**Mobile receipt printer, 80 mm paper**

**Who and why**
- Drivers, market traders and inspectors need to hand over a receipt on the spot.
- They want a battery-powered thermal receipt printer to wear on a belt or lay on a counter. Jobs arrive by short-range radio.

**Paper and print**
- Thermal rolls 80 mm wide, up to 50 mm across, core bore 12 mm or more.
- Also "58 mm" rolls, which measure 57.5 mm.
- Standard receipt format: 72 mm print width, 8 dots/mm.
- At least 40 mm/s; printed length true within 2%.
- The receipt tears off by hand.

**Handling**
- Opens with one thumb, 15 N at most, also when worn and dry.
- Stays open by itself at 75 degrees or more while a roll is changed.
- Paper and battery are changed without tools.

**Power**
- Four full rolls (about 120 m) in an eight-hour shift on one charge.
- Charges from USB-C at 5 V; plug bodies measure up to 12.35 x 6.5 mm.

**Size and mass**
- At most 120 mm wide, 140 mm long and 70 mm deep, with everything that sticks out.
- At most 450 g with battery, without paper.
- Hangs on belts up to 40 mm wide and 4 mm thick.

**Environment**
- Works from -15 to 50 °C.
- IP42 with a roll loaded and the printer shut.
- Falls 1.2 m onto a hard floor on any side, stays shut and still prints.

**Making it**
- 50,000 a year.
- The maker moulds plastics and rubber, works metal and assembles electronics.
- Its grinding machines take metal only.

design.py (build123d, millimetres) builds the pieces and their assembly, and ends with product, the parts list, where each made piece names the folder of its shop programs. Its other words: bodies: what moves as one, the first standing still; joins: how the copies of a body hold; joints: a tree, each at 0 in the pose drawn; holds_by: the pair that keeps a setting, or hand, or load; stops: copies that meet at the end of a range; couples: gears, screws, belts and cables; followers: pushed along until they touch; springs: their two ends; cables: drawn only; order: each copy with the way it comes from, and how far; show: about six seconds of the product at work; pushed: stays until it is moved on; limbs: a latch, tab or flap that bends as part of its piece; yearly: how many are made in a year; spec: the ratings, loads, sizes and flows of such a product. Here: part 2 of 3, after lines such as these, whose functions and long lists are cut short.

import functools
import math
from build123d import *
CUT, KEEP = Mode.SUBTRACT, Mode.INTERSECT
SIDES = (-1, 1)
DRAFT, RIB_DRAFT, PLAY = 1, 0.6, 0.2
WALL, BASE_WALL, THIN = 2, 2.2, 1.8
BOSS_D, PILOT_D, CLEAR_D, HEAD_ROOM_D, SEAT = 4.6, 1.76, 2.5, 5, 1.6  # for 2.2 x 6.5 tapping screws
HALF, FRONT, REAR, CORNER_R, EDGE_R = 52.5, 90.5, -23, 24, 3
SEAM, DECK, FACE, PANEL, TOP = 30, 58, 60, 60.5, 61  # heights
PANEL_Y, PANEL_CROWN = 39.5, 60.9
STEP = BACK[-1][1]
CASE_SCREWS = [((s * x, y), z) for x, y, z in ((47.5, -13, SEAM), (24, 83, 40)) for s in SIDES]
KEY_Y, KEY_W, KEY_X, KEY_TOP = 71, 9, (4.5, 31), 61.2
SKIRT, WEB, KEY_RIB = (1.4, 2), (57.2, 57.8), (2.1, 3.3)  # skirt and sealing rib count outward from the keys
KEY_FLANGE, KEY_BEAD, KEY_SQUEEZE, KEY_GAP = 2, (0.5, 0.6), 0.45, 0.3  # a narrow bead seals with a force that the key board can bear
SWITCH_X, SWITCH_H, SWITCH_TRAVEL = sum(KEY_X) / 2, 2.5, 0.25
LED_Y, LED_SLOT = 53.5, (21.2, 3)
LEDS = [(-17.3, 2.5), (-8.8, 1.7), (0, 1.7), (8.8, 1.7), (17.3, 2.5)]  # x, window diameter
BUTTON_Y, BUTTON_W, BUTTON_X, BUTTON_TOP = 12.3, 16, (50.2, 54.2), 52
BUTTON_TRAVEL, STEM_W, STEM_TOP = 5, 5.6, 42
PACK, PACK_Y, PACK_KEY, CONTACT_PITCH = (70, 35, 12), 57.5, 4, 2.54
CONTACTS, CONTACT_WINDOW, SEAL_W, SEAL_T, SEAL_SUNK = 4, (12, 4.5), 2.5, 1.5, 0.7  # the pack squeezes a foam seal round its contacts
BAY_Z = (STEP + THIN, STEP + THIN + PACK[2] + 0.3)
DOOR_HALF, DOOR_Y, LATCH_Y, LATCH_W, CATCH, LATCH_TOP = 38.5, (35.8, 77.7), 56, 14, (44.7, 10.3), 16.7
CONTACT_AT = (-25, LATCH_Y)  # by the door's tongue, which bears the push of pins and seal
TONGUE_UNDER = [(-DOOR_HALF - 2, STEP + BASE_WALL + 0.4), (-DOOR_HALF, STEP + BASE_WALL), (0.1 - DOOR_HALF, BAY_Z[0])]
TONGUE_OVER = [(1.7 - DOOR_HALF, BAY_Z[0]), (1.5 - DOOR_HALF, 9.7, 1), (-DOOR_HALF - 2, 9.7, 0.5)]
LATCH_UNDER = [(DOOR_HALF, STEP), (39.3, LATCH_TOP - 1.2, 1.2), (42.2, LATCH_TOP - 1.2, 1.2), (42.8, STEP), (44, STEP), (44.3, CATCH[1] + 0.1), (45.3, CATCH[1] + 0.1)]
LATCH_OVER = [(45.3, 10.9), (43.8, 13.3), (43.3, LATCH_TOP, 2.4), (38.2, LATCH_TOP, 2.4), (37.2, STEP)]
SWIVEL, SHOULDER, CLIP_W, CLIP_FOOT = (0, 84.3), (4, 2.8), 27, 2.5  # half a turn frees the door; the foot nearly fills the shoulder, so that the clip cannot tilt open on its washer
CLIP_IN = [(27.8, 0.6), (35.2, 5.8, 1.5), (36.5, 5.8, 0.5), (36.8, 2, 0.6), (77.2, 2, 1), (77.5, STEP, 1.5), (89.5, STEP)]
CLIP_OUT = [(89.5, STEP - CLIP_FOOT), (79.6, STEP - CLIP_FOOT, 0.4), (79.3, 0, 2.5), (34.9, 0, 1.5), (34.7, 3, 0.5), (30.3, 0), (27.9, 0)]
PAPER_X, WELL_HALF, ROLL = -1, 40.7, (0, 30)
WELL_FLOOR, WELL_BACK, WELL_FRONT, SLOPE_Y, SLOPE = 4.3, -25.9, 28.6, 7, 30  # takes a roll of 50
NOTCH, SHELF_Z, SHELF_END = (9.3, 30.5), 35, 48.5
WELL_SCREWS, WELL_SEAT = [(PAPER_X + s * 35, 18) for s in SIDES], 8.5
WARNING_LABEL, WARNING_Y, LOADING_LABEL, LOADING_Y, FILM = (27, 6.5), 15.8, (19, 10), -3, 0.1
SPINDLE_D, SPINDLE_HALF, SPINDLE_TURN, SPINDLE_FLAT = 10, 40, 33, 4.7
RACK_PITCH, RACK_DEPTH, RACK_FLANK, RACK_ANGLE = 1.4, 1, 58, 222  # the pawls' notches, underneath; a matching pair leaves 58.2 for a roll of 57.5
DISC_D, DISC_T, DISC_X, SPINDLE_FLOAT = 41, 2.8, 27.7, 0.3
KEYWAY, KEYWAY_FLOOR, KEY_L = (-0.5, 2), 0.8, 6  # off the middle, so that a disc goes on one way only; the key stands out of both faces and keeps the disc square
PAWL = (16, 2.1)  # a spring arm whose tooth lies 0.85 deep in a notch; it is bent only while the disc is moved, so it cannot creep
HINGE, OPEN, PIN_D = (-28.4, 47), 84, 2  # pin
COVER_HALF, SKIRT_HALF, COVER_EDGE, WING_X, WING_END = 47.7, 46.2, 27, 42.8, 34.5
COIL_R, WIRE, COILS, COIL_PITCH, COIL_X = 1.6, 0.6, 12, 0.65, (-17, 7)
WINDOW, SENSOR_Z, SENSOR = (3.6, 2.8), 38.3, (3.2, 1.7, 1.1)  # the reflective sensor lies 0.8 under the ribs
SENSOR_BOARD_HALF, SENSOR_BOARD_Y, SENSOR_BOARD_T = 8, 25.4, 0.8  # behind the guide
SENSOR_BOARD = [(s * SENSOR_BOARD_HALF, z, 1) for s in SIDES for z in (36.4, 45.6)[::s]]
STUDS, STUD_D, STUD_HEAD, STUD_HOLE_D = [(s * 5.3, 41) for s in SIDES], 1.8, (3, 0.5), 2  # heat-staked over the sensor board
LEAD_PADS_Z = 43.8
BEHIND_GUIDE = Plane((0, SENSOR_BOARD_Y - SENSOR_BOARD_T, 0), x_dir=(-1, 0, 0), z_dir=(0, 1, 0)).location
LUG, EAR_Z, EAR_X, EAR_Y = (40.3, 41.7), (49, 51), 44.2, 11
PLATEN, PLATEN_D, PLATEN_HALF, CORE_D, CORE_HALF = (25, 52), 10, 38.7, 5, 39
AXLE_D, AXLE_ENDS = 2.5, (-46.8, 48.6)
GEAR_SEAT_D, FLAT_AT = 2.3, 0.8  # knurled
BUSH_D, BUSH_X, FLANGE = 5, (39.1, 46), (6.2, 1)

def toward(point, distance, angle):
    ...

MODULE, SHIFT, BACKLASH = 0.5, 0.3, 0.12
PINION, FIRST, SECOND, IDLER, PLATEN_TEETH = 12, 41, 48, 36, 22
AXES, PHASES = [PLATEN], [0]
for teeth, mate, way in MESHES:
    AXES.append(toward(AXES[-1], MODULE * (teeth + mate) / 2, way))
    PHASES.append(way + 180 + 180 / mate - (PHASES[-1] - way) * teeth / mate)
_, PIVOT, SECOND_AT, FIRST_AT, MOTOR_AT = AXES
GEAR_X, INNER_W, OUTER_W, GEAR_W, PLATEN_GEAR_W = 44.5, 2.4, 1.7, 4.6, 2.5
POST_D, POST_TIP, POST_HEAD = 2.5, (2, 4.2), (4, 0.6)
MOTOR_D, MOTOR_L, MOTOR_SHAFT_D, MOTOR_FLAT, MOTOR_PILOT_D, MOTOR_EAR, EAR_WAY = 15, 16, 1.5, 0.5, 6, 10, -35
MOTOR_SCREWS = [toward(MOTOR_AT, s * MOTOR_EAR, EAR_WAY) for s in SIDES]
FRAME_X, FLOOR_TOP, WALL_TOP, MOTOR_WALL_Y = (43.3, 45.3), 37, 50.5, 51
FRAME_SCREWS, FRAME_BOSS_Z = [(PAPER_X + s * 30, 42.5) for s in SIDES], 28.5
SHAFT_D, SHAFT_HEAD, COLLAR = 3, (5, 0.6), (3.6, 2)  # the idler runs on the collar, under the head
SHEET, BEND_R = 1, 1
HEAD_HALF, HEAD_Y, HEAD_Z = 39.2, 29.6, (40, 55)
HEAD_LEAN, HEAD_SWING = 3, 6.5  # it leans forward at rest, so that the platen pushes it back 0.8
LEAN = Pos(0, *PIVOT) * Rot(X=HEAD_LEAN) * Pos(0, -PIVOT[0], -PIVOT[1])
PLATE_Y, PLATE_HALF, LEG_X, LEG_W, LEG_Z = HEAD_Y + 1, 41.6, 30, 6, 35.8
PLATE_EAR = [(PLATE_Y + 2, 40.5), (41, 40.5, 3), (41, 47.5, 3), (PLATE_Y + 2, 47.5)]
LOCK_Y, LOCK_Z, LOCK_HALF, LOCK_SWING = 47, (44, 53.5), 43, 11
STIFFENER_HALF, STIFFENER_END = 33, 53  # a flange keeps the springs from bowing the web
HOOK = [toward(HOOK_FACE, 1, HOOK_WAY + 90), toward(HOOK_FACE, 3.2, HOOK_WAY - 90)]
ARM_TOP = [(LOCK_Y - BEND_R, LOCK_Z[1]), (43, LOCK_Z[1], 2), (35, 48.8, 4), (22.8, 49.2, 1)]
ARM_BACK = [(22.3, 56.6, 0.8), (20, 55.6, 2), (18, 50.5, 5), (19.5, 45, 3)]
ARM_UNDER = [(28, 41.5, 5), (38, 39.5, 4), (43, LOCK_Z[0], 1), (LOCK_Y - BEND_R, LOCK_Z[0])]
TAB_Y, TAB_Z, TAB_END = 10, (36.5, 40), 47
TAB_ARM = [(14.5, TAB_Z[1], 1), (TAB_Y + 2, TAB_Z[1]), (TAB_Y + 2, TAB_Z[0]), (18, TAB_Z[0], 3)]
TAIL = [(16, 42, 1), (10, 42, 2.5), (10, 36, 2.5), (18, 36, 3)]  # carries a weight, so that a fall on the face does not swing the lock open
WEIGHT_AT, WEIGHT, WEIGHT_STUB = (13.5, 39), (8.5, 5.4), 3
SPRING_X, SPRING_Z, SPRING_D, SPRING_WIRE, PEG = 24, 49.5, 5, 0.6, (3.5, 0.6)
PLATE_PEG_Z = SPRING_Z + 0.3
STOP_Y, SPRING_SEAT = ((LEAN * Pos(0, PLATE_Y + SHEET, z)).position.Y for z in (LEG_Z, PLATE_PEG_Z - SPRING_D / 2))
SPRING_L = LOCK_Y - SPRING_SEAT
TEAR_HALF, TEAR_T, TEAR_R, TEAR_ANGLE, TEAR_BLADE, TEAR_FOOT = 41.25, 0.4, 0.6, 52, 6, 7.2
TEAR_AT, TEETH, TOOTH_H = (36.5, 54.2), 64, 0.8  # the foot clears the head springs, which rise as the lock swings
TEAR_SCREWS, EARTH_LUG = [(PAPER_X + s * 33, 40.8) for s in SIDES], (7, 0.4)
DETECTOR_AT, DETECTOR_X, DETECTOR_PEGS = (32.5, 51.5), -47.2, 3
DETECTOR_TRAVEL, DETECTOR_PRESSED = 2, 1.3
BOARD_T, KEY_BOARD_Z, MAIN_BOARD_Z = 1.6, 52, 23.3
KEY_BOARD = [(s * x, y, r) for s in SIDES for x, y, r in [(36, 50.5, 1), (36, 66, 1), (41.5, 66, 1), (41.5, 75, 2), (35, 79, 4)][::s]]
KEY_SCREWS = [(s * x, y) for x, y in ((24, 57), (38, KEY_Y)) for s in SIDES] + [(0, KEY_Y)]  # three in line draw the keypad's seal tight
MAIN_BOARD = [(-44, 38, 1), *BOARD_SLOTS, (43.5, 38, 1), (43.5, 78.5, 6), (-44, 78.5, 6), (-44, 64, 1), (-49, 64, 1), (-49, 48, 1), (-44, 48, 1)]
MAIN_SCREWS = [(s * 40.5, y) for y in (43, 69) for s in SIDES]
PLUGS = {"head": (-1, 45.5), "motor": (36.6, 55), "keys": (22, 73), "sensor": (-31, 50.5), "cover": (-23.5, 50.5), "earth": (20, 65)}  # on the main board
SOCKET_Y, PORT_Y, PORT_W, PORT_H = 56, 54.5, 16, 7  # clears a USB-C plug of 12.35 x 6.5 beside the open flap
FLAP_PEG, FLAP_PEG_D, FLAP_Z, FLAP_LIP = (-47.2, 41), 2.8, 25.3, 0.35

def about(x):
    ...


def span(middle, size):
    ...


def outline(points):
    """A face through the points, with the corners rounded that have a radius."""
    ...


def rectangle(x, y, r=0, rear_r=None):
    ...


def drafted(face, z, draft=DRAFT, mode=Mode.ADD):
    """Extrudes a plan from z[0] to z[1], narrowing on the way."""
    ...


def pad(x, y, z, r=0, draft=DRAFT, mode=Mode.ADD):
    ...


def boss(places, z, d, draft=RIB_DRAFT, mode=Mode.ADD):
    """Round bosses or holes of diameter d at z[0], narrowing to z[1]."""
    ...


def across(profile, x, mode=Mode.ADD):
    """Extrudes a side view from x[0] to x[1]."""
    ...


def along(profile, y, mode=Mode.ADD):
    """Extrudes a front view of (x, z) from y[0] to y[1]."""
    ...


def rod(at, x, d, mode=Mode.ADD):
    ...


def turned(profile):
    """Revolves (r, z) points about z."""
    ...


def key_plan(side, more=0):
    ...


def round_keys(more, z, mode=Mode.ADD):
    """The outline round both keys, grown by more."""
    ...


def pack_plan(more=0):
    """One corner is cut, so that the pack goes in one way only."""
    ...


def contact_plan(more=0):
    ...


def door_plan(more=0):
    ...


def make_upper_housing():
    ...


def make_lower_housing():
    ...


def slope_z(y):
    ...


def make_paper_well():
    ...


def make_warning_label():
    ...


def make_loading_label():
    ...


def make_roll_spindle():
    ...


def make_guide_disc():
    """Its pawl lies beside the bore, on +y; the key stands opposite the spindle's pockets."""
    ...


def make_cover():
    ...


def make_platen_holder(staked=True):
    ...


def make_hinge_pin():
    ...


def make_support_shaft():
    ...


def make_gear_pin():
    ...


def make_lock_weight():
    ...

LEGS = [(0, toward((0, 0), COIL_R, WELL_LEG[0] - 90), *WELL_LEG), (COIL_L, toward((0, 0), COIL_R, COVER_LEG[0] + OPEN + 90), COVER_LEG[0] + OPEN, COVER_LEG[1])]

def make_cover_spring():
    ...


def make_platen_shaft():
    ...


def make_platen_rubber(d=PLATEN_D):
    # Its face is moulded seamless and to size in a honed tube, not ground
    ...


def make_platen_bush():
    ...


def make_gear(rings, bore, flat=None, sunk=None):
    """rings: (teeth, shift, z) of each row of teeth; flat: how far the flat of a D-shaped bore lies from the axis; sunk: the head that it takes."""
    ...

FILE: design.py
def make_pinion():
    return make_gear([(PINION, SHIFT, (0, INNER_W))], MOTOR_SHAFT_D - 0.05, MOTOR_FLAT)


def make_first_gear():
    return make_gear([(FIRST, -SHIFT, (0, INNER_W)), (PINION, SHIFT, (INNER_W, GEAR_W))], POST_D + 0.15)

def make_second_gear():
    return make_gear([(PINION, SHIFT, (0, GEAR_W - OUTER_W)), (SECOND, -SHIFT, (GEAR_W - OUTER_W, GEAR_W))], POST_D + 0.15)


def make_idler_gear():
    return make_gear([(IDLER, -SHIFT, (0, INNER_W))], COLLAR[0] + 0.15, sunk=SHAFT_HEAD)


def make_platen_gear():
    return make_gear([(PLATEN_TEETH, SHIFT, (0, PLATEN_GEAR_W))], GEAR_SEAT_D - 0.06, FLAT_AT)


def peg_holes(x, mode=Mode.ADD):
    """A hole and a slot for the cover switch."""
    y, z = DETECTOR_AT
    rod((y - DETECTOR_PEGS / 2, z), x, 1.2, mode)
    across(rectangle(span(y + DETECTOR_PEGS / 2, 1.6), span(z, 1.2), 0.5), x, mode)


def make_print_frame():
    (y, z), r, (inner, outer) = PLATEN, BUSH_D / 2 + 0.05, FRAME_X
    slot = [(35.5, 54.5, 1), (y + r + 1, 54.5), (y + r, z + 0.5), (y + r - 0.02, z - BUSH_D / 2, r - 0.1), (y - r + 0.58, z - BUSH_D / 2, r - 0.1), (y - r - 0.25, z + 0.6),
            (y - r - 0.9, 53.5), (20.3, 53.5), (20, FLOOR_TOP), (20.1, SHELF_Z)]  # the rear side leans 15 degrees: the head pushes the freed platen up it
    left = slot + [(SHELF_END, SHELF_Z), (SHELF_END + 0.1, FLOOR_TOP), (SHELF_END - 0.1, WALL_TOP, 0.5), (44, WALL_TOP, 4)]
    right = slot + [(33, SHELF_Z, 2), (38, 27.5, 2), (70, 27.5, 3), (76.5, 33, 3), (76.5, 39, 3), (68, WALL_TOP, 4), (44, WALL_TOP, 4)]
    with BuildPart() as frame:
        across(left, (-outer, -inner))
        across(right, (inner, outer))
        for s in SIDES:  # draft on the inner faces
            for end in (TOP, 20):
                add(Solid.extrude(Plane.XZ.offset(-15) * outline([(s * inner, FLOOR_TOP), (s * (inner + 0.25), end), (s * (inner - 1), end), (s * (inner - 1), FLOOR_TOP)]), (0, MOTOR_WALL_Y - 15, 0)), mode=CUT)
        pad(about(outer - 1), (STOP_Y, SHELF_END), (SHELF_Z, FLOOR_TOP), draft=0)
        pad(about(outer - 1), (LOCK_Y - 0.5, SHELF_END), (FLOOR_TOP, LOCK_Z[0]), draft=RIB_DRAFT)  # stops the lock frame
        pad(about(STIFFENER_HALF + 1), (40, 60), (LOCK_Z[0], LOCK_Z[0] - 2.6), mode=CUT)
        pad(about(9), (STOP_Y - 2, 36), (SHELF_Z, FLOOR_TOP), 1, 0, CUT)  # for the head's ribbon
        boss([(x - PAPER_X, y) for x, y in FRAME_SCREWS], (SHELF_Z, FLOOR_TOP), CLEAR_D, 0, CUT)
        pad((outer - 4.8, outer - 1), span(SECOND_AT[0], 5.5), (SHELF_Z, SECOND_AT[1]), draft=0)
        for at in (FIRST_AT, PIVOT):  # reliefs for the gears' gate marks
            rod(at, (outer - 0.4, outer), 11, CUT)
            rod(at, (outer - 0.4, outer), 6.5)
        for at in (FIRST_AT, SECOND_AT):
            rod(at, (outer - 4.8, outer - 1), 5.5)
            rod(at, (outer - 4.8, outer), POST_TIP[0], CUT)
        rod(PIVOT, about(60), SHAFT_D + 0.05, CUT)
        rod(MOTOR_AT, (inner, outer), MOTOR_PILOT_D + 0.1, CUT)
        for at in MOTOR_SCREWS:
            rod(at, (inner, outer), 2.3, CUT)
        peg_holes((-outer, -inner), CUT)
    return frame.part


def sheet_pegs(face_y, z, way):
    """Half-sheared pegs that seat the head springs."""
    for s in SIDES:
        for start, mode in ((face_y, Mode.ADD), (face_y - way * SHEET, CUT)):
            add(Solid.make_cylinder(PEG[0] / 2, PEG[1], Plane((s * SPRING_X, start, z), z_dir=(0, way, 0))), mode=mode)


def channel(half, back, way):
    """The plan of a web at y = back with a bend toward way at each end."""
    r, front, end = BEND_R + SHEET, back + way * SHEET, back + way * (BEND_R + SHEET + 0.01)
    return outline([(-half, end), (-half, back, r), (half, back, r), (half, end), (half - SHEET, end), (half - SHEET, front, BEND_R), (SHEET - half, front, BEND_R), (SHEET - half, end)])


def plate_face():
    """(x, z) of the head plate's web, with a leg at each side that stops on the frame."""
    web, foot, (low, high) = PLATE_HALF - BEND_R - SHEET, LEG_Z, HEAD_Z
    half = [(LEG_X - LEG_W / 2, low, 1), (LEG_X - LEG_W / 2, foot, 1), (LEG_X + LEG_W / 2, foot, 1), (LEG_X + LEG_W / 2, PLATE_EAR[0][1], 1),
            (web, PLATE_EAR[0][1]), (web, PLATE_EAR[-1][1]), (web - 1.2, PLATE_EAR[-1][1], 0.5), (web - 1.2, high, 1)]
    return half + [(-x, *z) for x, *z in half[::-1]]


def make_head_plate():
    with BuildPart() as plate:
        add(Solid.extrude(Plane.XZ.offset(-PLATE_Y) * outline(plate_face()), (0, SHEET, 0)))
        drafted(channel(PLATE_HALF, PLATE_Y, 1), (PLATE_EAR[0][1], PLATE_EAR[-1][1]), 0)
        for s in SIDES:
            across(PLATE_EAR, (s * (PLATE_HALF - SHEET), s * PLATE_HALF))
        rod(PIVOT, about(60), SHAFT_D + 0.15, CUT)
        sheet_pegs(PLATE_Y + SHEET, PLATE_PEG_Z, 1)
    return plate.part


def lock_arm(side):
    """The right arm runs on to the tab that the button presses, the left one to the weight."""
    return ARM_TOP + HOOK + ARM_BACK + (TAB_ARM if side > 0 else TAIL) + ARM_UNDER

def make_lock_frame():
    x, r = LOCK_HALF - SHEET, BEND_R + SHEET
    tab = [(x, TAB_Y + r + 0.01), (x, TAB_Y, r), (TAB_END, TAB_Y), (TAB_END, TAB_Y + SHEET), (LOCK_HALF, TAB_Y + SHEET, BEND_R), (LOCK_HALF, TAB_Y + r + 0.01)]
    z = LOCK_Z[0]
    stiffener = [(LOCK_Y, z + 1), (LOCK_Y, z - r, r), (STIFFENER_END, z - r), (STIFFENER_END, z - BEND_R), (LOCK_Y + SHEET, z - BEND_R, BEND_R), (LOCK_Y + SHEET, z + 1)]
    with BuildPart() as lock:
        drafted(channel(LOCK_HALF, LOCK_Y + SHEET, -1), LOCK_Z, 0)
        for s in SIDES:
            across(lock_arm(s), (s * x, s * LOCK_HALF))
        drafted(outline(tab), TAB_Z, 0)
        across(stiffener, about(STIFFENER_HALF))
        rod(PIVOT, about(60), SHAFT_D + 0.15, CUT)
        rod(WEIGHT_AT, (-60, 0), WEIGHT_STUB, CUT)
        sheet_pegs(LOCK_Y, SPRING_Z, -1)
    return lock.part


def make_head_spring():
    with BuildPart() as spring:
        boss([(0, 0)], (0, SPRING_L), SPRING_D, 0)
        boss([(0, 0)], (0, SPRING_L), SPRING_D - 2 * SPRING_WIRE, 0, CUT)
    return spring.part


def teeth_line(root, way):
    """(x, y) of the tear bar's edge: the teeth stand on y = root and point toward way."""
    pitch = 2 * (TEAR_HALF - 1.25) / TEETH
    return [(-TEAR_HALF, root)] + [((k - TEETH) * pitch / 2, root + way * TOOTH_H * (k % 2)) for k in range(2 * TEETH + 1)] + [(TEAR_HALF, root)]


def make_tear_bar():
    """The foot lies on z = 0 and the bend starts at y = 0."""
    bend = Axis((0, 0, TEAR_T + TEAR_R), (-1, 0, 0))
    with BuildPart() as bar:
        pad(about(TEAR_HALF), (0, TEAR_FOOT), (0, TEAR_T), draft=0)
        fillet(bar.edges().filter_by(Axis.Z).group_by(Axis.Y)[-1], 1)
        revolve(bar.faces().sort_by(Axis.Y)[0], bend, TEAR_ANGLE)
        add(Solid.extrude(outline([(-TEAR_HALF, 0), *teeth_line(TOOTH_H - TEAR_BLADE, -1), (TEAR_HALF, 0)]), (0, 0, TEAR_T)).rotate(bend, TEAR_ANGLE))
        boss([(x - PAPER_X, y - TEAR_AT[0]) for x, y in TEAR_SCREWS], (0, TEAR_T), CLEAR_D, 0, CUT)
    return bar.part


def make_release_button():
    (x0, x1), low = BUTTON_X, SEAM + BUTTON_TRAVEL
    back = x0 - 2.1
    thumb = [(x0, low), (x0 + 2, low), (x0 + 2.2, BUTTON_TOP - 8, 4), (x1, BUTTON_TOP - 4, 1), (x1, BUTTON_TOP - 1, 0.8), (x0 + 2.4, BUTTON_TOP - 1, 0.4), (x0 + 2.2, BUTTON_TOP, 0.5), (x0, BUTTON_TOP, 0.5)]
    stem = [(back - 1, low), (x0 + 1, low), (x0 + 1, STEM_TOP), (PAPER_X + LOCK_HALF + 0.6, STEM_TOP), (PAPER_X + LOCK_HALF + 0.6, TAB_Z[1]), (back - 1, TAB_Z[1])]
    flange = [(back - 1.6, SEAM - 1), (back, SEAM - 1), (back, STEM_TOP + 1), (back - 1.6, STEM_TOP + 1)]
    with BuildPart() as button:
        for profile, width, draft in ((thumb, BUTTON_W, RIB_DRAFT), (stem, STEM_W, 0), (flange, 11, RIB_DRAFT)):
            for s in SIDES:
                drafted(outline([(x - x0, z - low, *r) for x, z, *r in profile]), (0, s * width / 2), draft)
        pad((back - x0 + 0.3, -0.3), (1.8, STEM_TOP - low - 1.8), about(STEM_W / 2), 0.5, 0, CUT)
    return button.part

def make_keypad():
    low = KEY_BOARD_Z + BOARD_T
    with BuildPart() as keypad:
        for more, mode in zip(span(sum(KEY_RIB) / 2, KEY_BEAD[0])[::-1], (Mode.ADD, CUT)):
            round_keys(more, (low, low + KEY_FLANGE + KEY_BEAD[1]), mode)
        round_keys(KEY_RIB[1] + 0.1, (low, low + KEY_FLANGE))
        round_keys(SKIRT[1], (low, WEB[1]))
        round_keys(SKIRT[0], (low, WEB[0]), CUT)
        boss(KEY_SCREWS[-1:], WEB, BOSS_D - 0.5, 0, CUT)  # stretched round the middle boss, which it seals
        for s in SIDES:
            drafted(key_plan(s), (WEB[0], KEY_TOP), 0)
            boss([(s * SWITCH_X, KEY_Y)], (WEB[0], low + SWITCH_H + KEY_GAP), 3.4, 45)
        fillet(keypad.edges().group_by(Axis.Z)[-1], 0.5)
    return keypad.part


def make_light_pipe():
    low, under = KEY_BOARD_Z + BOARD_T, DECK - 1.5
    with BuildPart() as pipe:
        pad(about(LEDS[-1][0] + 2), span(LED_Y, 3.6), (under, DECK), 1, 0)
        for x, d in LEDS:
            boss([(x, LED_Y)], (DECK, PANEL_CROWN - (0.15 if d > 2 else 0.5)), d - PLAY, 0)
            boss([(x, LED_Y)], (under, low + 1.2), 2, 0)
        boss([(s * 13, LED_Y) for s in SIDES], (under, low + 0.3), 2, 0)
    return pipe.part


def make_board(plan, holes, d=CLEAR_D, thickness=BOARD_T):
    with BuildPart() as board:
        drafted(outline(plan), (0, thickness), 0)
        boss(holes, (0, thickness), d, 0, CUT)
    return board.part


def make_sensor_board():
    return make_board(SENSOR_BOARD, STUDS, STUD_HOLE_D, SENSOR_BOARD_T)


def make_key_board():
    return make_board(KEY_BOARD, KEY_SCREWS)


def make_main_board():
    return make_board(MAIN_BOARD, MAIN_SCREWS)


def make_port_flap():
    """Its lip is squeezed into the port; the strap runs to an eye that is stretched over a peg."""
    y, (y0, y1), z = FLAP_PEG[1], span(PORT_Y, PORT_W), SEAM - PORT_H / 2
    with BuildPart() as flap:
        pad((0.2 - HALF, 2 - HALF), (y0, y1), span(z, PORT_H), 0.4, 0)
        pad((1.2 - HALF, 2 - HALF), span(PORT_Y, PORT_W + 2 * FLAP_LIP), span(z, PORT_H + 2 * FLAP_LIP), draft=0)
        pad((1.2 - HALF, 3 - HALF), (y0 + 2, y1 - 1.4), span(z, PORT_H - 2.8), draft=0, mode=CUT)
        pad((-HALF, 1 - HALF), (y1 - 1.5, y1), span(z, PORT_H), draft=0, mode=CUT)  # for a fingernail
        drafted(outline([(-50.1, y), (-49.2, y), (-49.2, y0 + 0.3), (-50.8, y0 + 1.8), (-50.8, y0), (-50.1, y0)]), (FLAP_Z, FLAP_Z + 3), 0)
        boss([FLAP_PEG], (FLAP_Z, FLAP_Z + 3), FLAP_PEG_D + 2.4, 0)
        boss([FLAP_PEG], (FLAP_Z, FLAP_Z + 3), FLAP_PEG_D - 0.4, 0, CUT)
    return flap.part


def make_battery_door():
    with BuildPart() as door:
        for profile in (TONGUE_UNDER + TONGUE_OVER, LATCH_UNDER + LATCH_OVER):
            along(profile, span(LATCH_Y, 20))
        pad(about(60), span(LATCH_Y, LATCH_W), (STEP, LATCH_TOP + 1), draft=3.2, mode=KEEP)
        drafted(door_plan(), (STEP, BAY_Z[0]), 0)
    return door.part


def make_contact_seal():
    with BuildPart() as seal:
        drafted(contact_plan(SEAL_W), (0, SEAL_T), 0)
        drafted(contact_plan(), (0, SEAL_T), 0, CUT)
    return seal.part


def make_belt_clip():
    with BuildPart() as clip:
        across(CLIP_IN + CLIP_OUT, about(CLIP_W / 2))
        drafted(rectangle(about(CLIP_W / 2), (CLIP_IN[0][0] - 0.1, CLIP_IN[-1][0]), 8, 3), (STEP, -1), RIB_DRAFT, KEEP)
        boss([SWIVEL], (STEP, 0), SHOULDER[0] + PLAY, 0, CUT)
    return clip.part


# Bought parts

def make_screw(d, length, head_d, head_h, point):
    with BuildPart() as screw:
        turned([(0, -length), (d / 2 - point / 2, -length), (d / 2, point - length), (d / 2, 0), (head_d / 2, 0), (head_d / 2, head_h * 0.55), (head_d / 3, head_h), (0, head_h)])
        for x, y in ((d / 2, 0.25), (0.25, d / 2)):
            pad(about(x), about(y), (head_h, head_h * 0.4), draft=0, mode=CUT)
    return screw.part


def make_ring(bore, d, z):
    with BuildPart() as ring:
        turned([(bore / 2, z[0]), (d / 2, z[0]), (d / 2, z[1]), (bore / 2, z[1])])
    return ring.part


def make_clip_screw():
    d, length = SHOULDER
    with BuildPart() as screw:
        turned([(0, -length - 4.5), (1.2, -length - 4.5), (1.5, -length - 4.1), (1.5, -length), (d / 2, -length), (d / 2, 0), (4.5, 0), (4.5, 1.1), (3.5, 1.8), (0, 1.8)])
        for x, y in ((1.6, 0.3), (0.3, 1.6)):
            pad(about(x), about(y), (1.8, 0.5), draft=0, mode=CUT)
    return screw.part


def make_earth_lug():
    length, thick = EARTH_LUG
    with BuildPart() as lug:
        add(make_ring(2.3, 4.5, (0, thick)))
        pad((-length, -1.8), about(0.8), (0, thick), draft=0)
        pad((-length, 3 - length), about(0.8), (0, 1.4), draft=0)  # crimped on its wire
    return lug.part


def make_thermal_head():
    with BuildPart() as head:
        pad(about(HEAD_HALF), (HEAD_Y, PLATE_Y), HEAD_Z, draft=0)
        across([(HEAD_Y, 41.5), (HEAD_Y - 0.4, 42.5), (HEAD_Y - 0.4, 44.5), (HEAD_Y, 45.5)], about(37))  # resin over the driver chips
    return head.part


def make_motor():
    with BuildPart() as motor:
        with BuildSketch():
            SlotCenterToCenter(2 * MOTOR_EAR, 4.6)
        extrude(amount=-1)
        for d, mode in ((3.2, Mode.ADD), (2, CUT)):  # drawn and tapped collars
            boss([(s * MOTOR_EAR, 0) for s in SIDES], (0, -2), d, 0, mode)
        boss([(0, 0)], (0, -MOTOR_L), MOTOR_D, 0)
        boss([(0, 0)], (0, 1), MOTOR_PILOT_D, 0)
        pad(about(3), (-7, -9), (-4, -9), draft=0)  # terminals
        boss([(0, 0)], (1, -MOTOR_L), MOTOR_SHAFT_D + 0.04, 0, CUT)
    return motor.part


def make_motor_shaft():
    start = GEAR_X - PAPER_X - FRAME_X[0]
    with BuildPart() as shaft:
        boss([(0, 0)], (-MOTOR_L, start + INNER_W), MOTOR_SHAFT_D, 0)
        pad((MOTOR_FLAT, 2), about(2), (start, start + INNER_W), draft=0, mode=CUT)
    return shaft.part


def make_cover_switch():
    (y, z), wall = DETECTOR_AT, PAPER_X - FRAME_X[1]
    with BuildPart() as switch:
        pad((wall - 2.6, wall), span(y, 5), (z - 2.5, z + 4.5), draft=0)
        for s in SIDES:
            rod((y + s * DETECTOR_PEGS / 2, z), (wall, wall + 1.7), 1.24)
        pad(span(DETECTOR_X, 1.3), span(y, 2.1), (z + 4.5, z + 2 - DETECTOR_TRAVEL), draft=0, mode=CUT)
    return switch.part


def make_switch_plunger():
    with BuildPart() as plunger:
        pad(span(DETECTOR_X, 1.2), span(DETECTOR_AT[0], 2), (DETECTOR_AT[1] + 2, FACE - THIN + DETECTOR_PRESSED), draft=0)
    return plunger.part


def make_paper_sensor():
    with BuildPart() as sensor:
        pad(about(SENSOR[0] / 2), about(SENSOR[1] / 2), (0, SENSOR[2]), draft=0)
        for s in SIDES:
            pad(span(s * 0.75, 1), about(0.55), (SENSOR[2], SENSOR[2] - 0.3), draft=0, mode=CUT)
    return sensor.part


def make_key_switch():
    with BuildPart() as switch:
        pad(about(2.1), about(1.6), (0, 1.4), draft=0)
        boss([(0, 0)], (1.4, 0.35 - SWITCH_TRAVEL), 2.3, 0, CUT)
    return switch.part


def make_key_plunger():
    with BuildPart() as plunger:
        boss([(0, 0)], (0.35, SWITCH_H), 2.2, 0)
    return plunger.part


def make_battery_pack():
    with BuildPart() as pack:
        drafted(pack_plan(), (BAY_Z[0], BAY_Z[0] + PACK[2]), 0)
    return pack.part


def make_battery_connector():
    reach = MAIN_BOARD_Z - BAY_Z[0] - PACK[2]
    with BuildPart() as connector:
        pad(about(CONTACTS * CONTACT_PITCH / 2), about(1.5), (0, -2.2), draft=0)
        boss([((k - (CONTACTS - 1) / 2) * CONTACT_PITCH, 0) for k in range(CONTACTS)], (-2.2, -reach), 1.1, 0)
    return connector.part


def on_axis(at, x, turn=0):
    """Lays a piece's z along x."""
    return Pos(x, *at) * Plane.YZ.location * Rot(Z=turn)


SWING = Pos(0, *HINGE) * Rot(X=OPEN) * Pos(0, -HINGE[0], -HINGE[1])
PAPER, FLIP = Pos(X=PAPER_X), Rot(X=180)
HOLDER = Pos(PAPER_X, *ROLL) * Rot(X=SPINDLE_TURN)
DISCS = [HOLDER * on_axis((0, 0), s * DISC_X, -RACK_ANGLE) for s in SIDES]
MOTOR_X, OUTER_X = PAPER_X + FRAME_X[0], PAPER_X + FRAME_X[1]

if __name__ == "__main__":
    screw, bush, disc = make_screw(2.2, 6.5, 4.2, 1.8, 1.8), make_platen_bush(), make_guide_disc()
    motor_screw, short_screw = make_screw(2, 4, 4, 1.6, 0.4), make_screw(2.2, 5, 4.2, 1.8, 1.8)
    cover_spring, head_spring, gear_pin = make_cover_spring(), make_head_spring(), make_gear_pin()
    key_switch, key_plunger = make_key_switch(), make_key_plunger()
    assembly = Compound(children=[
        Location() * make_lower_housing(),  # Lower housing-1
        Location() * make_upper_housing(),  # Upper housing-1
        Location() * make_paper_well(),  # Paper well-1
        Pos(PAPER_X, WARNING_Y, slope_z(WARNING_Y)) * Rot(X=SLOPE) * make_warning_label(),  # Warning label-1
        Pos(PAPER_X, LOADING_Y, WELL_FLOOR) * make_loading_label(),  # Loading label-1
        HOLDER * make_roll_spindle(),  # Roll spindle-1
        *[place * disc for place in DISCS],  # Guide disc
        SWING * make_cover(),  # Cover-1
        SWING * PAPER * make_platen_holder(),  # Platen holder-1
        SWING * PAPER * BEHIND_GUIDE * make_sensor_board(),  # Sensor board-1
        SWING * PAPER * BEHIND_GUIDE * Pos(0, SENSOR_Z, SENSOR_BOARD_T) * make_paper_sensor(),  # Paper sensor-1
        SWING * on_axis(PLATEN, PAPER_X) * make_platen_shaft(),  # Platen shaft-1
        SWING * on_axis(PLATEN, PAPER_X) * make_platen_rubber(),  # Platen rubber-1
        *[SWING * on_axis(PLATEN, PAPER_X + s * BUSH_X[0]) * Rot(X=90 - 90 * s) * bush for s in SIDES],  # Platen bush
        SWING * on_axis(PLATEN, PAPER_X + AXLE_ENDS[1] - PLATEN_GEAR_W) * make_platen_gear(),  # Platen gear-1
        on_axis(HINGE, SKIRT_HALF) * FLIP * make_hinge_pin(),  # Hinge pin-1
        *[Pos(x, *HINGE) * cover_spring for x in COIL_X],  # Cover spring
        PAPER * make_print_frame(),  # Print frame-1
        PAPER * LEAN * make_head_plate(),  # Head plate-1
        PAPER * LEAN * make_thermal_head(),  # Thermal head-1
        PAPER * make_lock_frame(),  # Lock frame-1
        on_axis(WEIGHT_AT, PAPER_X - LOCK_HALF) * make_lock_weight(),  # Lock weight-1
        on_axis(PIVOT, OUTER_X + COLLAR[1]) * FLIP * make_support_shaft(),  # Support shaft-1
        *[Pos(PAPER_X + s * SPRING_X, LOCK_Y, SPRING_Z) * Rot(X=90) * head_spring for s in SIDES],  # Head spring
        on_axis(MOTOR_AT, MOTOR_X, EAR_WAY) * make_motor(),  # Motor-1
        on_axis(MOTOR_AT, MOTOR_X, PHASES[4]) * make_motor_shaft(),  # Motor shaft-1
        on_axis(MOTOR_AT, GEAR_X, PHASES[4]) * make_pinion(),  # Pinion-1
        on_axis(FIRST_AT, GEAR_X, PHASES[3]) * make_first_gear(),  # First gear-1
        on_axis(SECOND_AT, GEAR_X, PHASES[2]) * make_second_gear(),  # Second gear-1

        on_axis(PIVOT, GEAR_X, PHASES[1]) * make_idler_gear(),  # Idler gear-1
        *[on_axis(at, GEAR_X + GEAR_W + PLAY) * FLIP * gear_pin for at in (FIRST_AT, SECOND_AT)],  # Gear pin
        *[on_axis(at, OUTER_X) * motor_screw for at in MOTOR_SCREWS],  # Motor screw, thread lock
        Location() * make_cover_switch(),  # Cover switch-1
        Location() * make_switch_plunger(),  # Switch plunger-1
        Pos(PAPER_X, *TEAR_AT) * make_tear_bar(),  # Tear bar-1
        Pos(BUTTON_X[0], BUTTON_Y, SEAM + BUTTON_TRAVEL) * Rot(X=90) * make_release_button(),  # Release button-1
        Location() * make_keypad(),  # Keypad-1
        Location() * make_light_pipe(),  # Light pipe-1
        Pos(Z=KEY_BOARD_Z) * make_key_board(),  # Key board-1
        *[Pos(s * SWITCH_X, KEY_Y, KEY_BOARD_Z + BOARD_T) * key_switch for s in SIDES],  # Key switch
        *[Pos(s * SWITCH_X, KEY_Y, KEY_BOARD_Z + BOARD_T) * key_plunger for s in SIDES],  # Key plunger
        Pos(Z=MAIN_BOARD_Z) * make_main_board(),  # Main board-1
        Pos(*CONTACT_AT, MAIN_BOARD_Z) * make_battery_connector(),  # Battery connector-1
        Location() * make_port_flap(),  # Port flap-1
        Pos(Z=BAY_Z[1] + SEAL_SUNK - SEAL_T) * make_contact_seal(),  # Contact seal-1
        Location() * make_battery_pack(),  # Battery pack-1
        Location() * make_battery_door(),  # Battery door-1
        Location() * make_belt_clip(),  # Belt clip-1
        Pos(*SWIVEL, STEP) * FLIP * make_ring(3, 4, (0, -5)),  # Insert-1
        Pos(*SWIVEL, STEP - CLIP_FOOT) * FLIP * make_ring(4.3, 9, (0, SHOULDER[1] - CLIP_FOOT)),  # Wave washer-1
        Pos(*SWIVEL, STEP - SHOULDER[1]) * FLIP * make_clip_screw(),  # Clip screw-1
        Pos(*TEAR_SCREWS[1], TEAR_AT[1] + TEAR_T) * Rot(Z=180) * make_earth_lug(),  # Earth lug-1
        *[Pos(*p, z - SEAT) * FLIP * screw for p, z in CASE_SCREWS],  # Case screw
        *[Pos(*p, WELL_SEAT) * screw for p in WELL_SCREWS],  # Well screw
        *[Pos(*p, FLOOR_TOP) * screw for p in FRAME_SCREWS],  # Frame screw
        *[Pos(*p, MAIN_BOARD_Z + BOARD_T) * screw for p in MAIN_SCREWS],  # Main board screw
        *[Pos(*p, KEY_BOARD_Z) * FLIP * screw for p in KEY_SCREWS],  # Key board screw
        *[Pos(*p, TEAR_AT[1]) * FLIP * short_screw for p in TEAR_SCREWS],  # Tear bar screw
        *[SWING * Pos(PAPER_X + s * EAR_X, EAR_Y, EAR_Z[0]) * FLIP * screw for s in SIDES],  # Holder screw
    ])


def made(name, material, finish, **more):
    return {name: {"folder": name.lower().replace(" ", "_"), "material": material, "finish": finish, **more}}


def copies(name, count=2):
    return [f"{name}-{k + 1}" for k in range(count)]


def put(names, way=None, travel=0, **more):
    return {"put": names if isinstance(names, list) else [names], **({"from": way, "travel": travel} if way else {}), **more}


def hinge(name, at, on="frame", axis=1, **more):
    return {"name": name, "type": "hinge", "on": on, "moves": name, "at": [0, *at], "axis": [axis, 0, 0], **more}


def swung(*point):
    """Where a point of the shut cover lies when the cover is open."""
    return list((SWING * Pos(point)).position)

def wires(count, d, finish, *points, body="frame", free=()):
    """Wires side by side along x, through points on a body and then through free ones on the frame."""
    path = [(body, Vector(p)) for p in points] + [("frame", Vector(p)) for p in free]
    ways = [(path[min(k + 1, len(path) - 1)][1] - path[max(k - 1, 0)][1]).normalized() for k in range(len(path))]
    return [{"d": d, "finish": finish, "through": [[on, list(p + Vector((k - (count - 1) / 2) * d, 0, 0)), list(way)] for (on, p), way in zip(path, ways)]} for k in range(count)]


def plugged(name):
    """The last two points of a wire that goes down into a plug of the main board."""
    return (*PLUGS[name], MAIN_BOARD_Z + 8.5), (*PLUGS[name], MAIN_BOARD_Z + BOARD_T + 2)


UP, DOWN, LEFT, RIGHT = [0, 0, 1], [0, 0, -1], [-1, 0, 0], [1, 0, 0]
BLACK, GREEN = "#2b2c2f plastic", "#3fc23a plastic"
TAPPING = ["Case screw", "Well screw", "Frame screw", "Main board screw", "Key board screw", "Holder screw"]
MOTOR, DETECTOR = "stepper motor 15 x 16 mm, 18 degrees, bipolar, 9 ohm, 7.4 V chopped at 0.4 A, 3.5 mN m", "detector switch 5 V 10 mA, 2 mm travel, with return spring"
SENSOR_WIRE = [(PAPER_X, SENSOR_BOARD_Y - SENSOR_BOARD_T - 0.2, LEAD_PADS_Z), (3, 24.1, 44.5), (8, 24.3, 44.3), (35, 24.5, 44.3), (38.2, 24, 45.8), (38.4, 22, 47.2), (38.4, 18, 51.5),
               (38.2, 10, 56.2), (39, 6.5, 56.9), (42.3, 6.4, 56.8), (43.7, 3, 56.2), (43.7, -19, 53), (43.7, -23.5, 50.5)]
TACT, KEYS = "tact switch 4.2 x 3.2 x 2.5, 1.6 N, with return spring", list(zip(("power", "feed"), SIDES, copies("Key plunger")))
KEY_SWING = math.degrees((KEY_GAP + SWITCH_TRAVEL) / (SWITCH_X - KEY_X[0]))
DISC_OUT, DISC_IN = WELL_HALF - 0.25 - DISC_X - DISC_T / 2, 2 * DISC_X - KEY_L

product = {
    "name": "Mobile thermal receipt printer",
    "yearly": 50000,
    "pieces": {
        **made("Lower housing", "PC-ABS", BLACK), **made("Upper housing", "PC-ABS", BLACK), **made("Paper well", "PC-ABS", "#141416 plastic"),
        **made("Cover", "PC-ABS", BLACK), **made("Platen holder", "PC-ABS", "#4a4c50 plastic", set=True), **made("Battery door", "PC-ABS", BLACK),
        **made("Belt clip", "acetal (POM)", BLACK), **made("Release button", "ABS", "#f26a1b plastic"), **made("Light pipe", "PC", "clear"),
        **made("Roll spindle", "ABS", GREEN), **made("Guide disc", "acetal (POM)", GREEN), **made("Print frame", "PBT-GF30", "black plastic"),
        **made("Pinion", "acetal (POM)", "white plastic"), **made("First gear", "PA6", "black plastic"), **made("Second gear", "acetal (POM)", "white plastic"),
        **made("Idler gear", "PA6", "black plastic"), **made("Platen gear", "acetal (POM)", "white plastic"),
        **made("Keypad", "silicone", "#222326 rubber"), **made("Port flap", "rubber EPDM", "black rubber"), **made("Platen rubber", "silicone", "#26272b rubber"),
        **made("Platen shaft", "stainless steel 303", "stainless steel"), **made("Platen bush", "sintered bronze", "bronze"),
        **made("Hinge pin", "stainless steel 420", "stainless steel"), **made("Support shaft", "stainless steel 304", "stainless steel"), **made("Gear pin", "stainless steel 304", "stainless steel"),
        **made("Head plate", "steel DC01", "zinc steel"), **made("Lock frame", "steel DC01", "zinc steel"), **made("Lock weight", "stainless steel 303", "stainless steel"), **made("Tear bar", "stainless steel 304", "stainless steel"),
        **made("Head spring", "stainless spring steel 301", "stainless steel"), **made("Cover spring", "stainless spring steel 301", "stainless steel", flexible=True),
        **made("Warning label", "PET", "#c8b400 plastic"), **made("Loading label", "PET", "grey plastic"),
        **made("Main board", "FR4", "green plastic"), **made("Key board", "FR4", "black plastic"), **made("Sensor board", "FR4", "black plastic"), **made("Contact seal", "foam", "black foam"),
        "Thermal head": {"bought": "thermal print head 72 mm, 576 dots, 7.4 V, with thermistor and ribbon", "material": "ceramic", "finish": "#d8d8d0 plastic", "grams": 5},
        "Motor": {"bought": MOTOR, "material": "steel", "finish": "zinc steel", "grams": 16,
                  "threads": [{"male": False, "d": 2, "pitch": 0.4, "from": [s * MOTOR_EAR, 0, 0], "to": [s * MOTOR_EAR, 0, -2]} for s in SIDES]},
        "Motor shaft": {"bought": MOTOR, "material": "steel", "finish": "steel", "grams": 0.2},
        "Cover switch": {"bought": DETECTOR, "material": "PA6", "finish": "black plastic", "grams": 0.2},
        "Switch plunger": {"bought": DETECTOR, "material": "acetal (POM)", "finish": "black plastic", "grams": 0.02},
        "Paper sensor": {"bought": "reflective infrared sensor GP2S60, surface-mount, 3.2 x 1.7 x 1.1", "material": "PC", "finish": "light grey plastic", "grams": 0.01},
        "Key switch": {"bought": TACT, "material": "PA6", "finish": "steel", "grams": 0.1},
        "Key plunger": {"bought": TACT, "material": "PA6", "finish": "black plastic", "grams": 0.01},
        "Battery pack": {"bought": "lithium-ion battery pack 7.4 V 1500 mAh, two cells, with protection circuit, centre tap and thermistor", "material": "PC", "finish": "dark grey plastic", "grams": 64},
        "Battery connector": {"bought": "spring pin connector, 4 pins at 2.54 mm, 3 A", "material": "brass", "finish": "brass", "grams": 0.3},
        "Clip screw": {"bought": "shoulder screw M3 x 4.5, shoulder 4 x 2.8, cross recess, with nylon locking patch", "material": "steel", "finish": "zinc steel", "grams": 1.3,
                       "threads": [{"male": True, "d": 3, "pitch": 0.5, "from": [0, 0, -SHOULDER[1]], "to": [0, 0, -SHOULDER[1] - 4.5]}]},
        "Earth lug": {"bought": "ring terminal M2, tinned", "material": "brass", "finish": "steel", "grams": 0.1},
        "Wave washer": {"bought": "light wave spring washer 4.3 x 9 x 0.2, free height 0.65, 14 N at 0.3", "material": "stainless spring steel 301", "finish": "stainless steel", "grams": 0.06},
        "Insert": {"bought": "INSERT M3x5"}, "Motor screw, thread lock": {"bought": "ISO7045 M2x4"},
        "Tear bar screw": {"bought": "TAPPING 2.2x5", "finish": "blackened steel"},
        **{name: {"bought": "TAPPING 2.2x6.5", "finish": "blackened steel"} for name in TAPPING},
    },
    "bodies": {
        "frame": ["Lower housing-1"],
        "cover": ["Cover-1", "Platen holder-1", "Sensor board-1", "Paper sensor-1", "Hinge pin-1", *copies("Platen bush"), *copies("Holder screw")],  # the bushes float 0.25 in their slots
        "platen": ["Platen shaft-1", "Platen rubber-1", "Platen gear-1"],
        "head": ["Head plate-1", "Thermal head-1"], "lock": ["Lock frame-1", "Lock weight-1"], "button": ["Release button-1"], "plunger": ["Switch plunger-1"],
        "motor": ["Motor shaft-1", "Pinion-1"], "first gear": ["First gear-1"], "second gear": ["Second gear-1"], "idler": ["Idler gear-1"],
        "clip": ["Belt clip-1"], "spindle": ["Roll spindle-1"], "left disc": ["Guide disc-1"], "right disc": ["Guide disc-2"], **{f"{name} switch": [plunger] for name, _, plunger in KEYS},
    },
    "joins": [
        ["Warning label-1", "Paper well-1", "glue"], ["Loading label-1", "Paper well-1", "glue"],
        ["Paper sensor-1", "Sensor board-1", "solder"], ["Platen holder-1", "Sensor board-1", "stake"],
        ["Light pipe-1", "Upper housing-1", "glue"], ["Hinge pin-1", "Cover-1", "press"], ["Platen rubber-1", "Platen shaft-1", "overmould"],
        ["Platen gear-1", "Platen shaft-1", "press"], ["Thermal head-1", "Head plate-1", "glue"], ["Support shaft-1", "Print frame-1", "press"],
        ["Pinion-1", "Motor shaft-1", "press"], ["Lock weight-1", "Lock frame-1", "press"], ["Cover switch-1", "Print frame-1", "press"], *[[pin, "Print frame-1", "press"] for pin in copies("Gear pin")],
        ["Port flap-1", "Lower housing-1", "press"],  # the eye, stretched over its peg
        ["Battery door-1", "Lower housing-1", "snap"], ["Contact seal-1", "Lower housing-1", "glue"],  # closed-cell foam with an acrylic adhesive back
        ["Insert-1", "Lower housing-1", "press"],  # pressed in hot, so that the plastic flows into the knurl
        ["Battery connector-1", "Main board-1", "solder"], *[[switch, "Key board-1", "solder"] for switch in copies("Key switch")],
    ],
    "joints": [
        {"name": "button", "type": "slide", "on": "frame", "moves": "button", "at": [BUTTON_X[0] - 1, BUTTON_Y, STEM_TOP - 4], "axis": DOWN, "range": [0, BUTTON_TRAVEL]},
        hinge("lock", PIVOT, range=[0, LOCK_SWING + 0.5]),
        hinge("head", PIVOT, axis=-1, range=[0, HEAD_SWING]),
        # 0 is open; only opening needs the button, since the bushes push the hooks aside on their way down
        hinge("cover", HINGE, axis=-1, range=[0, OPEN], after={"button": BUTTON_TRAVEL}, holds_by=["Lock frame-1", "Platen bush-1"]),
        hinge("platen", swung(0, *PLATEN)[1:], on="cover"),
        hinge("motor", MOTOR_AT, after={"cover": OPEN}), hinge("first gear", FIRST_AT), hinge("second gear", SECOND_AT), hinge("idler", PIVOT),
        {"name": "plunger", "type": "slide", "on": "frame", "moves": "plunger", "at": [DETECTOR_X, DETECTOR_AT[0], 55], "axis": DOWN, "range": [0, DETECTOR_TRAVEL]},
        *[{"name": f"{name} switch", "type": "slide", "on": "frame", "moves": f"{name} switch", "at": [s * SWITCH_X, KEY_Y, 55.5], "axis": DOWN, "range": [0, SWITCH_TRAVEL]} for name, s, _ in KEYS],
        {"name": "clip", "type": "hinge", "on": "frame", "moves": "clip", "at": [*SWIVEL, STEP], "axis": UP, "holds_by": ["Wave washer-1", "Belt clip-1"]},
        hinge("spindle", ROLL, lifts_off=True),
        # The discs also slide right off the spindle once it is lifted out
        *[{"name": f"{name} disc", "type": "slide", "on": "spindle", "moves": f"{name} disc", "at": [PAPER_X + s * DISC_X, *ROLL], "axis": [-s, 0, 0], "range": [-DISC_OUT, DISC_IN],
           "holds_by": [disc, "Roll spindle-1"]} for name, s, disc in zip(("left", "right"), SIDES, copies("Guide disc"))],
    ],
    "limbs": [  # the keys sink on their webs, the flap bends along its strap, and the belt clip and the door's latch spring aside too
        *[{"name": f"{name} pawl", "of": disc, "box": [[-1.5, 4, -DISC_T], [PAWL[0] - 0.7, 8, DISC_T]], "at": list((place * Pos(PAWL[0] - 0.7, 6.1)).position), "axis": LEFT, "range": [0, 3.8]}
          for name, disc, place in zip(("left", "right"), copies("Guide disc"), DISCS)],
        *[{"name": f"{name} key", "of": "Keypad-1", "box": [[s * SWITCH_X - 13.5, KEY_Y - 4.7, WEB[0] - 0.9], [s * SWITCH_X + 13.5, KEY_Y + 4.7, TOP + 1]],
           "at": [s * KEY_X[0], KEY_Y, WEB[0]], "axis": [0, s, 0], "range": [0, KEY_SWING]} for name, s, _ in KEYS],
        {"name": "flap", "of": "Port flap-1", "box": [[-HALF, PORT_Y - PORT_W / 2 + 2, 20], [2.2 - HALF, PORT_Y + PORT_W, 32]], "at": [1.1 - HALF, PORT_Y - PORT_W / 2 + 1, FLAP_Z], "axis": UP, "range": [0, 100]},
    ],
    "stops": [
        {"joint": "cover", "at": 0, "between": ["Cover-1", "Paper well-1"]}, {"joint": "cover", "at": OPEN, "between": ["Platen bush-1", "Print frame-1"]},
        {"joint": "button", "at": 0, "between": ["Release button-1", "Upper housing-1"]}, {"joint": "button", "at": BUTTON_TRAVEL, "between": ["Release button-1", "Lower housing-1"]},
        {"joint": "lock", "at": 0, "between": ["Lock frame-1", "Print frame-1"]}, {"joint": "head", "at": 0, "between": ["Head plate-1", "Print frame-1"]},
    ],
    "couples": [
        {"follows": "first gear", "drive": "motor", "ratio": -PINION / FIRST, "between": ["First gear-1", "Pinion-1"]},
        {"follows": "second gear", "drive": "first gear", "ratio": -PINION / SECOND, "between": ["Second gear-1", "First gear-1"]},
        {"follows": "idler", "drive": "second gear", "ratio": -PINION / IDLER, "between": ["Idler gear-1", "Second gear-1"]},
    ],
    "followers": [
        {"joint": "platen", "between": ["Platen gear-1", "Idler gear-1"], "pushed": True},  # a spur pair of 36 and 22 teeth, in mesh only while the cover is shut
        {"joint": "lock", "between": ["Lock frame-1", "Release button-1", *copies("Platen bush")], "toward": -1},
        {"joint": "head", "between": ["Thermal head-1", "Platen rubber-1"], "toward": -1},
        {"joint": "plunger", "between": ["Switch plunger-1", "Cover-1"], "toward": -1},
        *[{"joint": f"{name} switch", "between": [plunger, f"{name} key"], "toward": -1} for name, _, plunger in KEYS],
        *[{"joint": pawl, "between": [pawl, "Roll spindle-1"], "toward": -1} for pawl in ("left pawl", "right pawl")],
    ],
    "springs": [
        *[{"copy": spring, "from": ["lock", [PAPER_X + s * SPRING_X, LOCK_Y, SPRING_Z]], "to": ["head", [PAPER_X + s * SPRING_X, LOCK_Y - SPRING_L, SPRING_Z]]} for s, spring in zip(SIDES, copies("Head spring"))],
        *[{"copy": spring, **{end: [body, [x + along, *toward((HINGE[0] + root[0], HINGE[1] + root[1]), length, way)]] for end, body, (along, root, way, length) in zip(("from", "to"), ("frame", "cover"), LEGS)}}
          for x, spring in zip(COIL_X, copies("Cover spring"))],
    ],
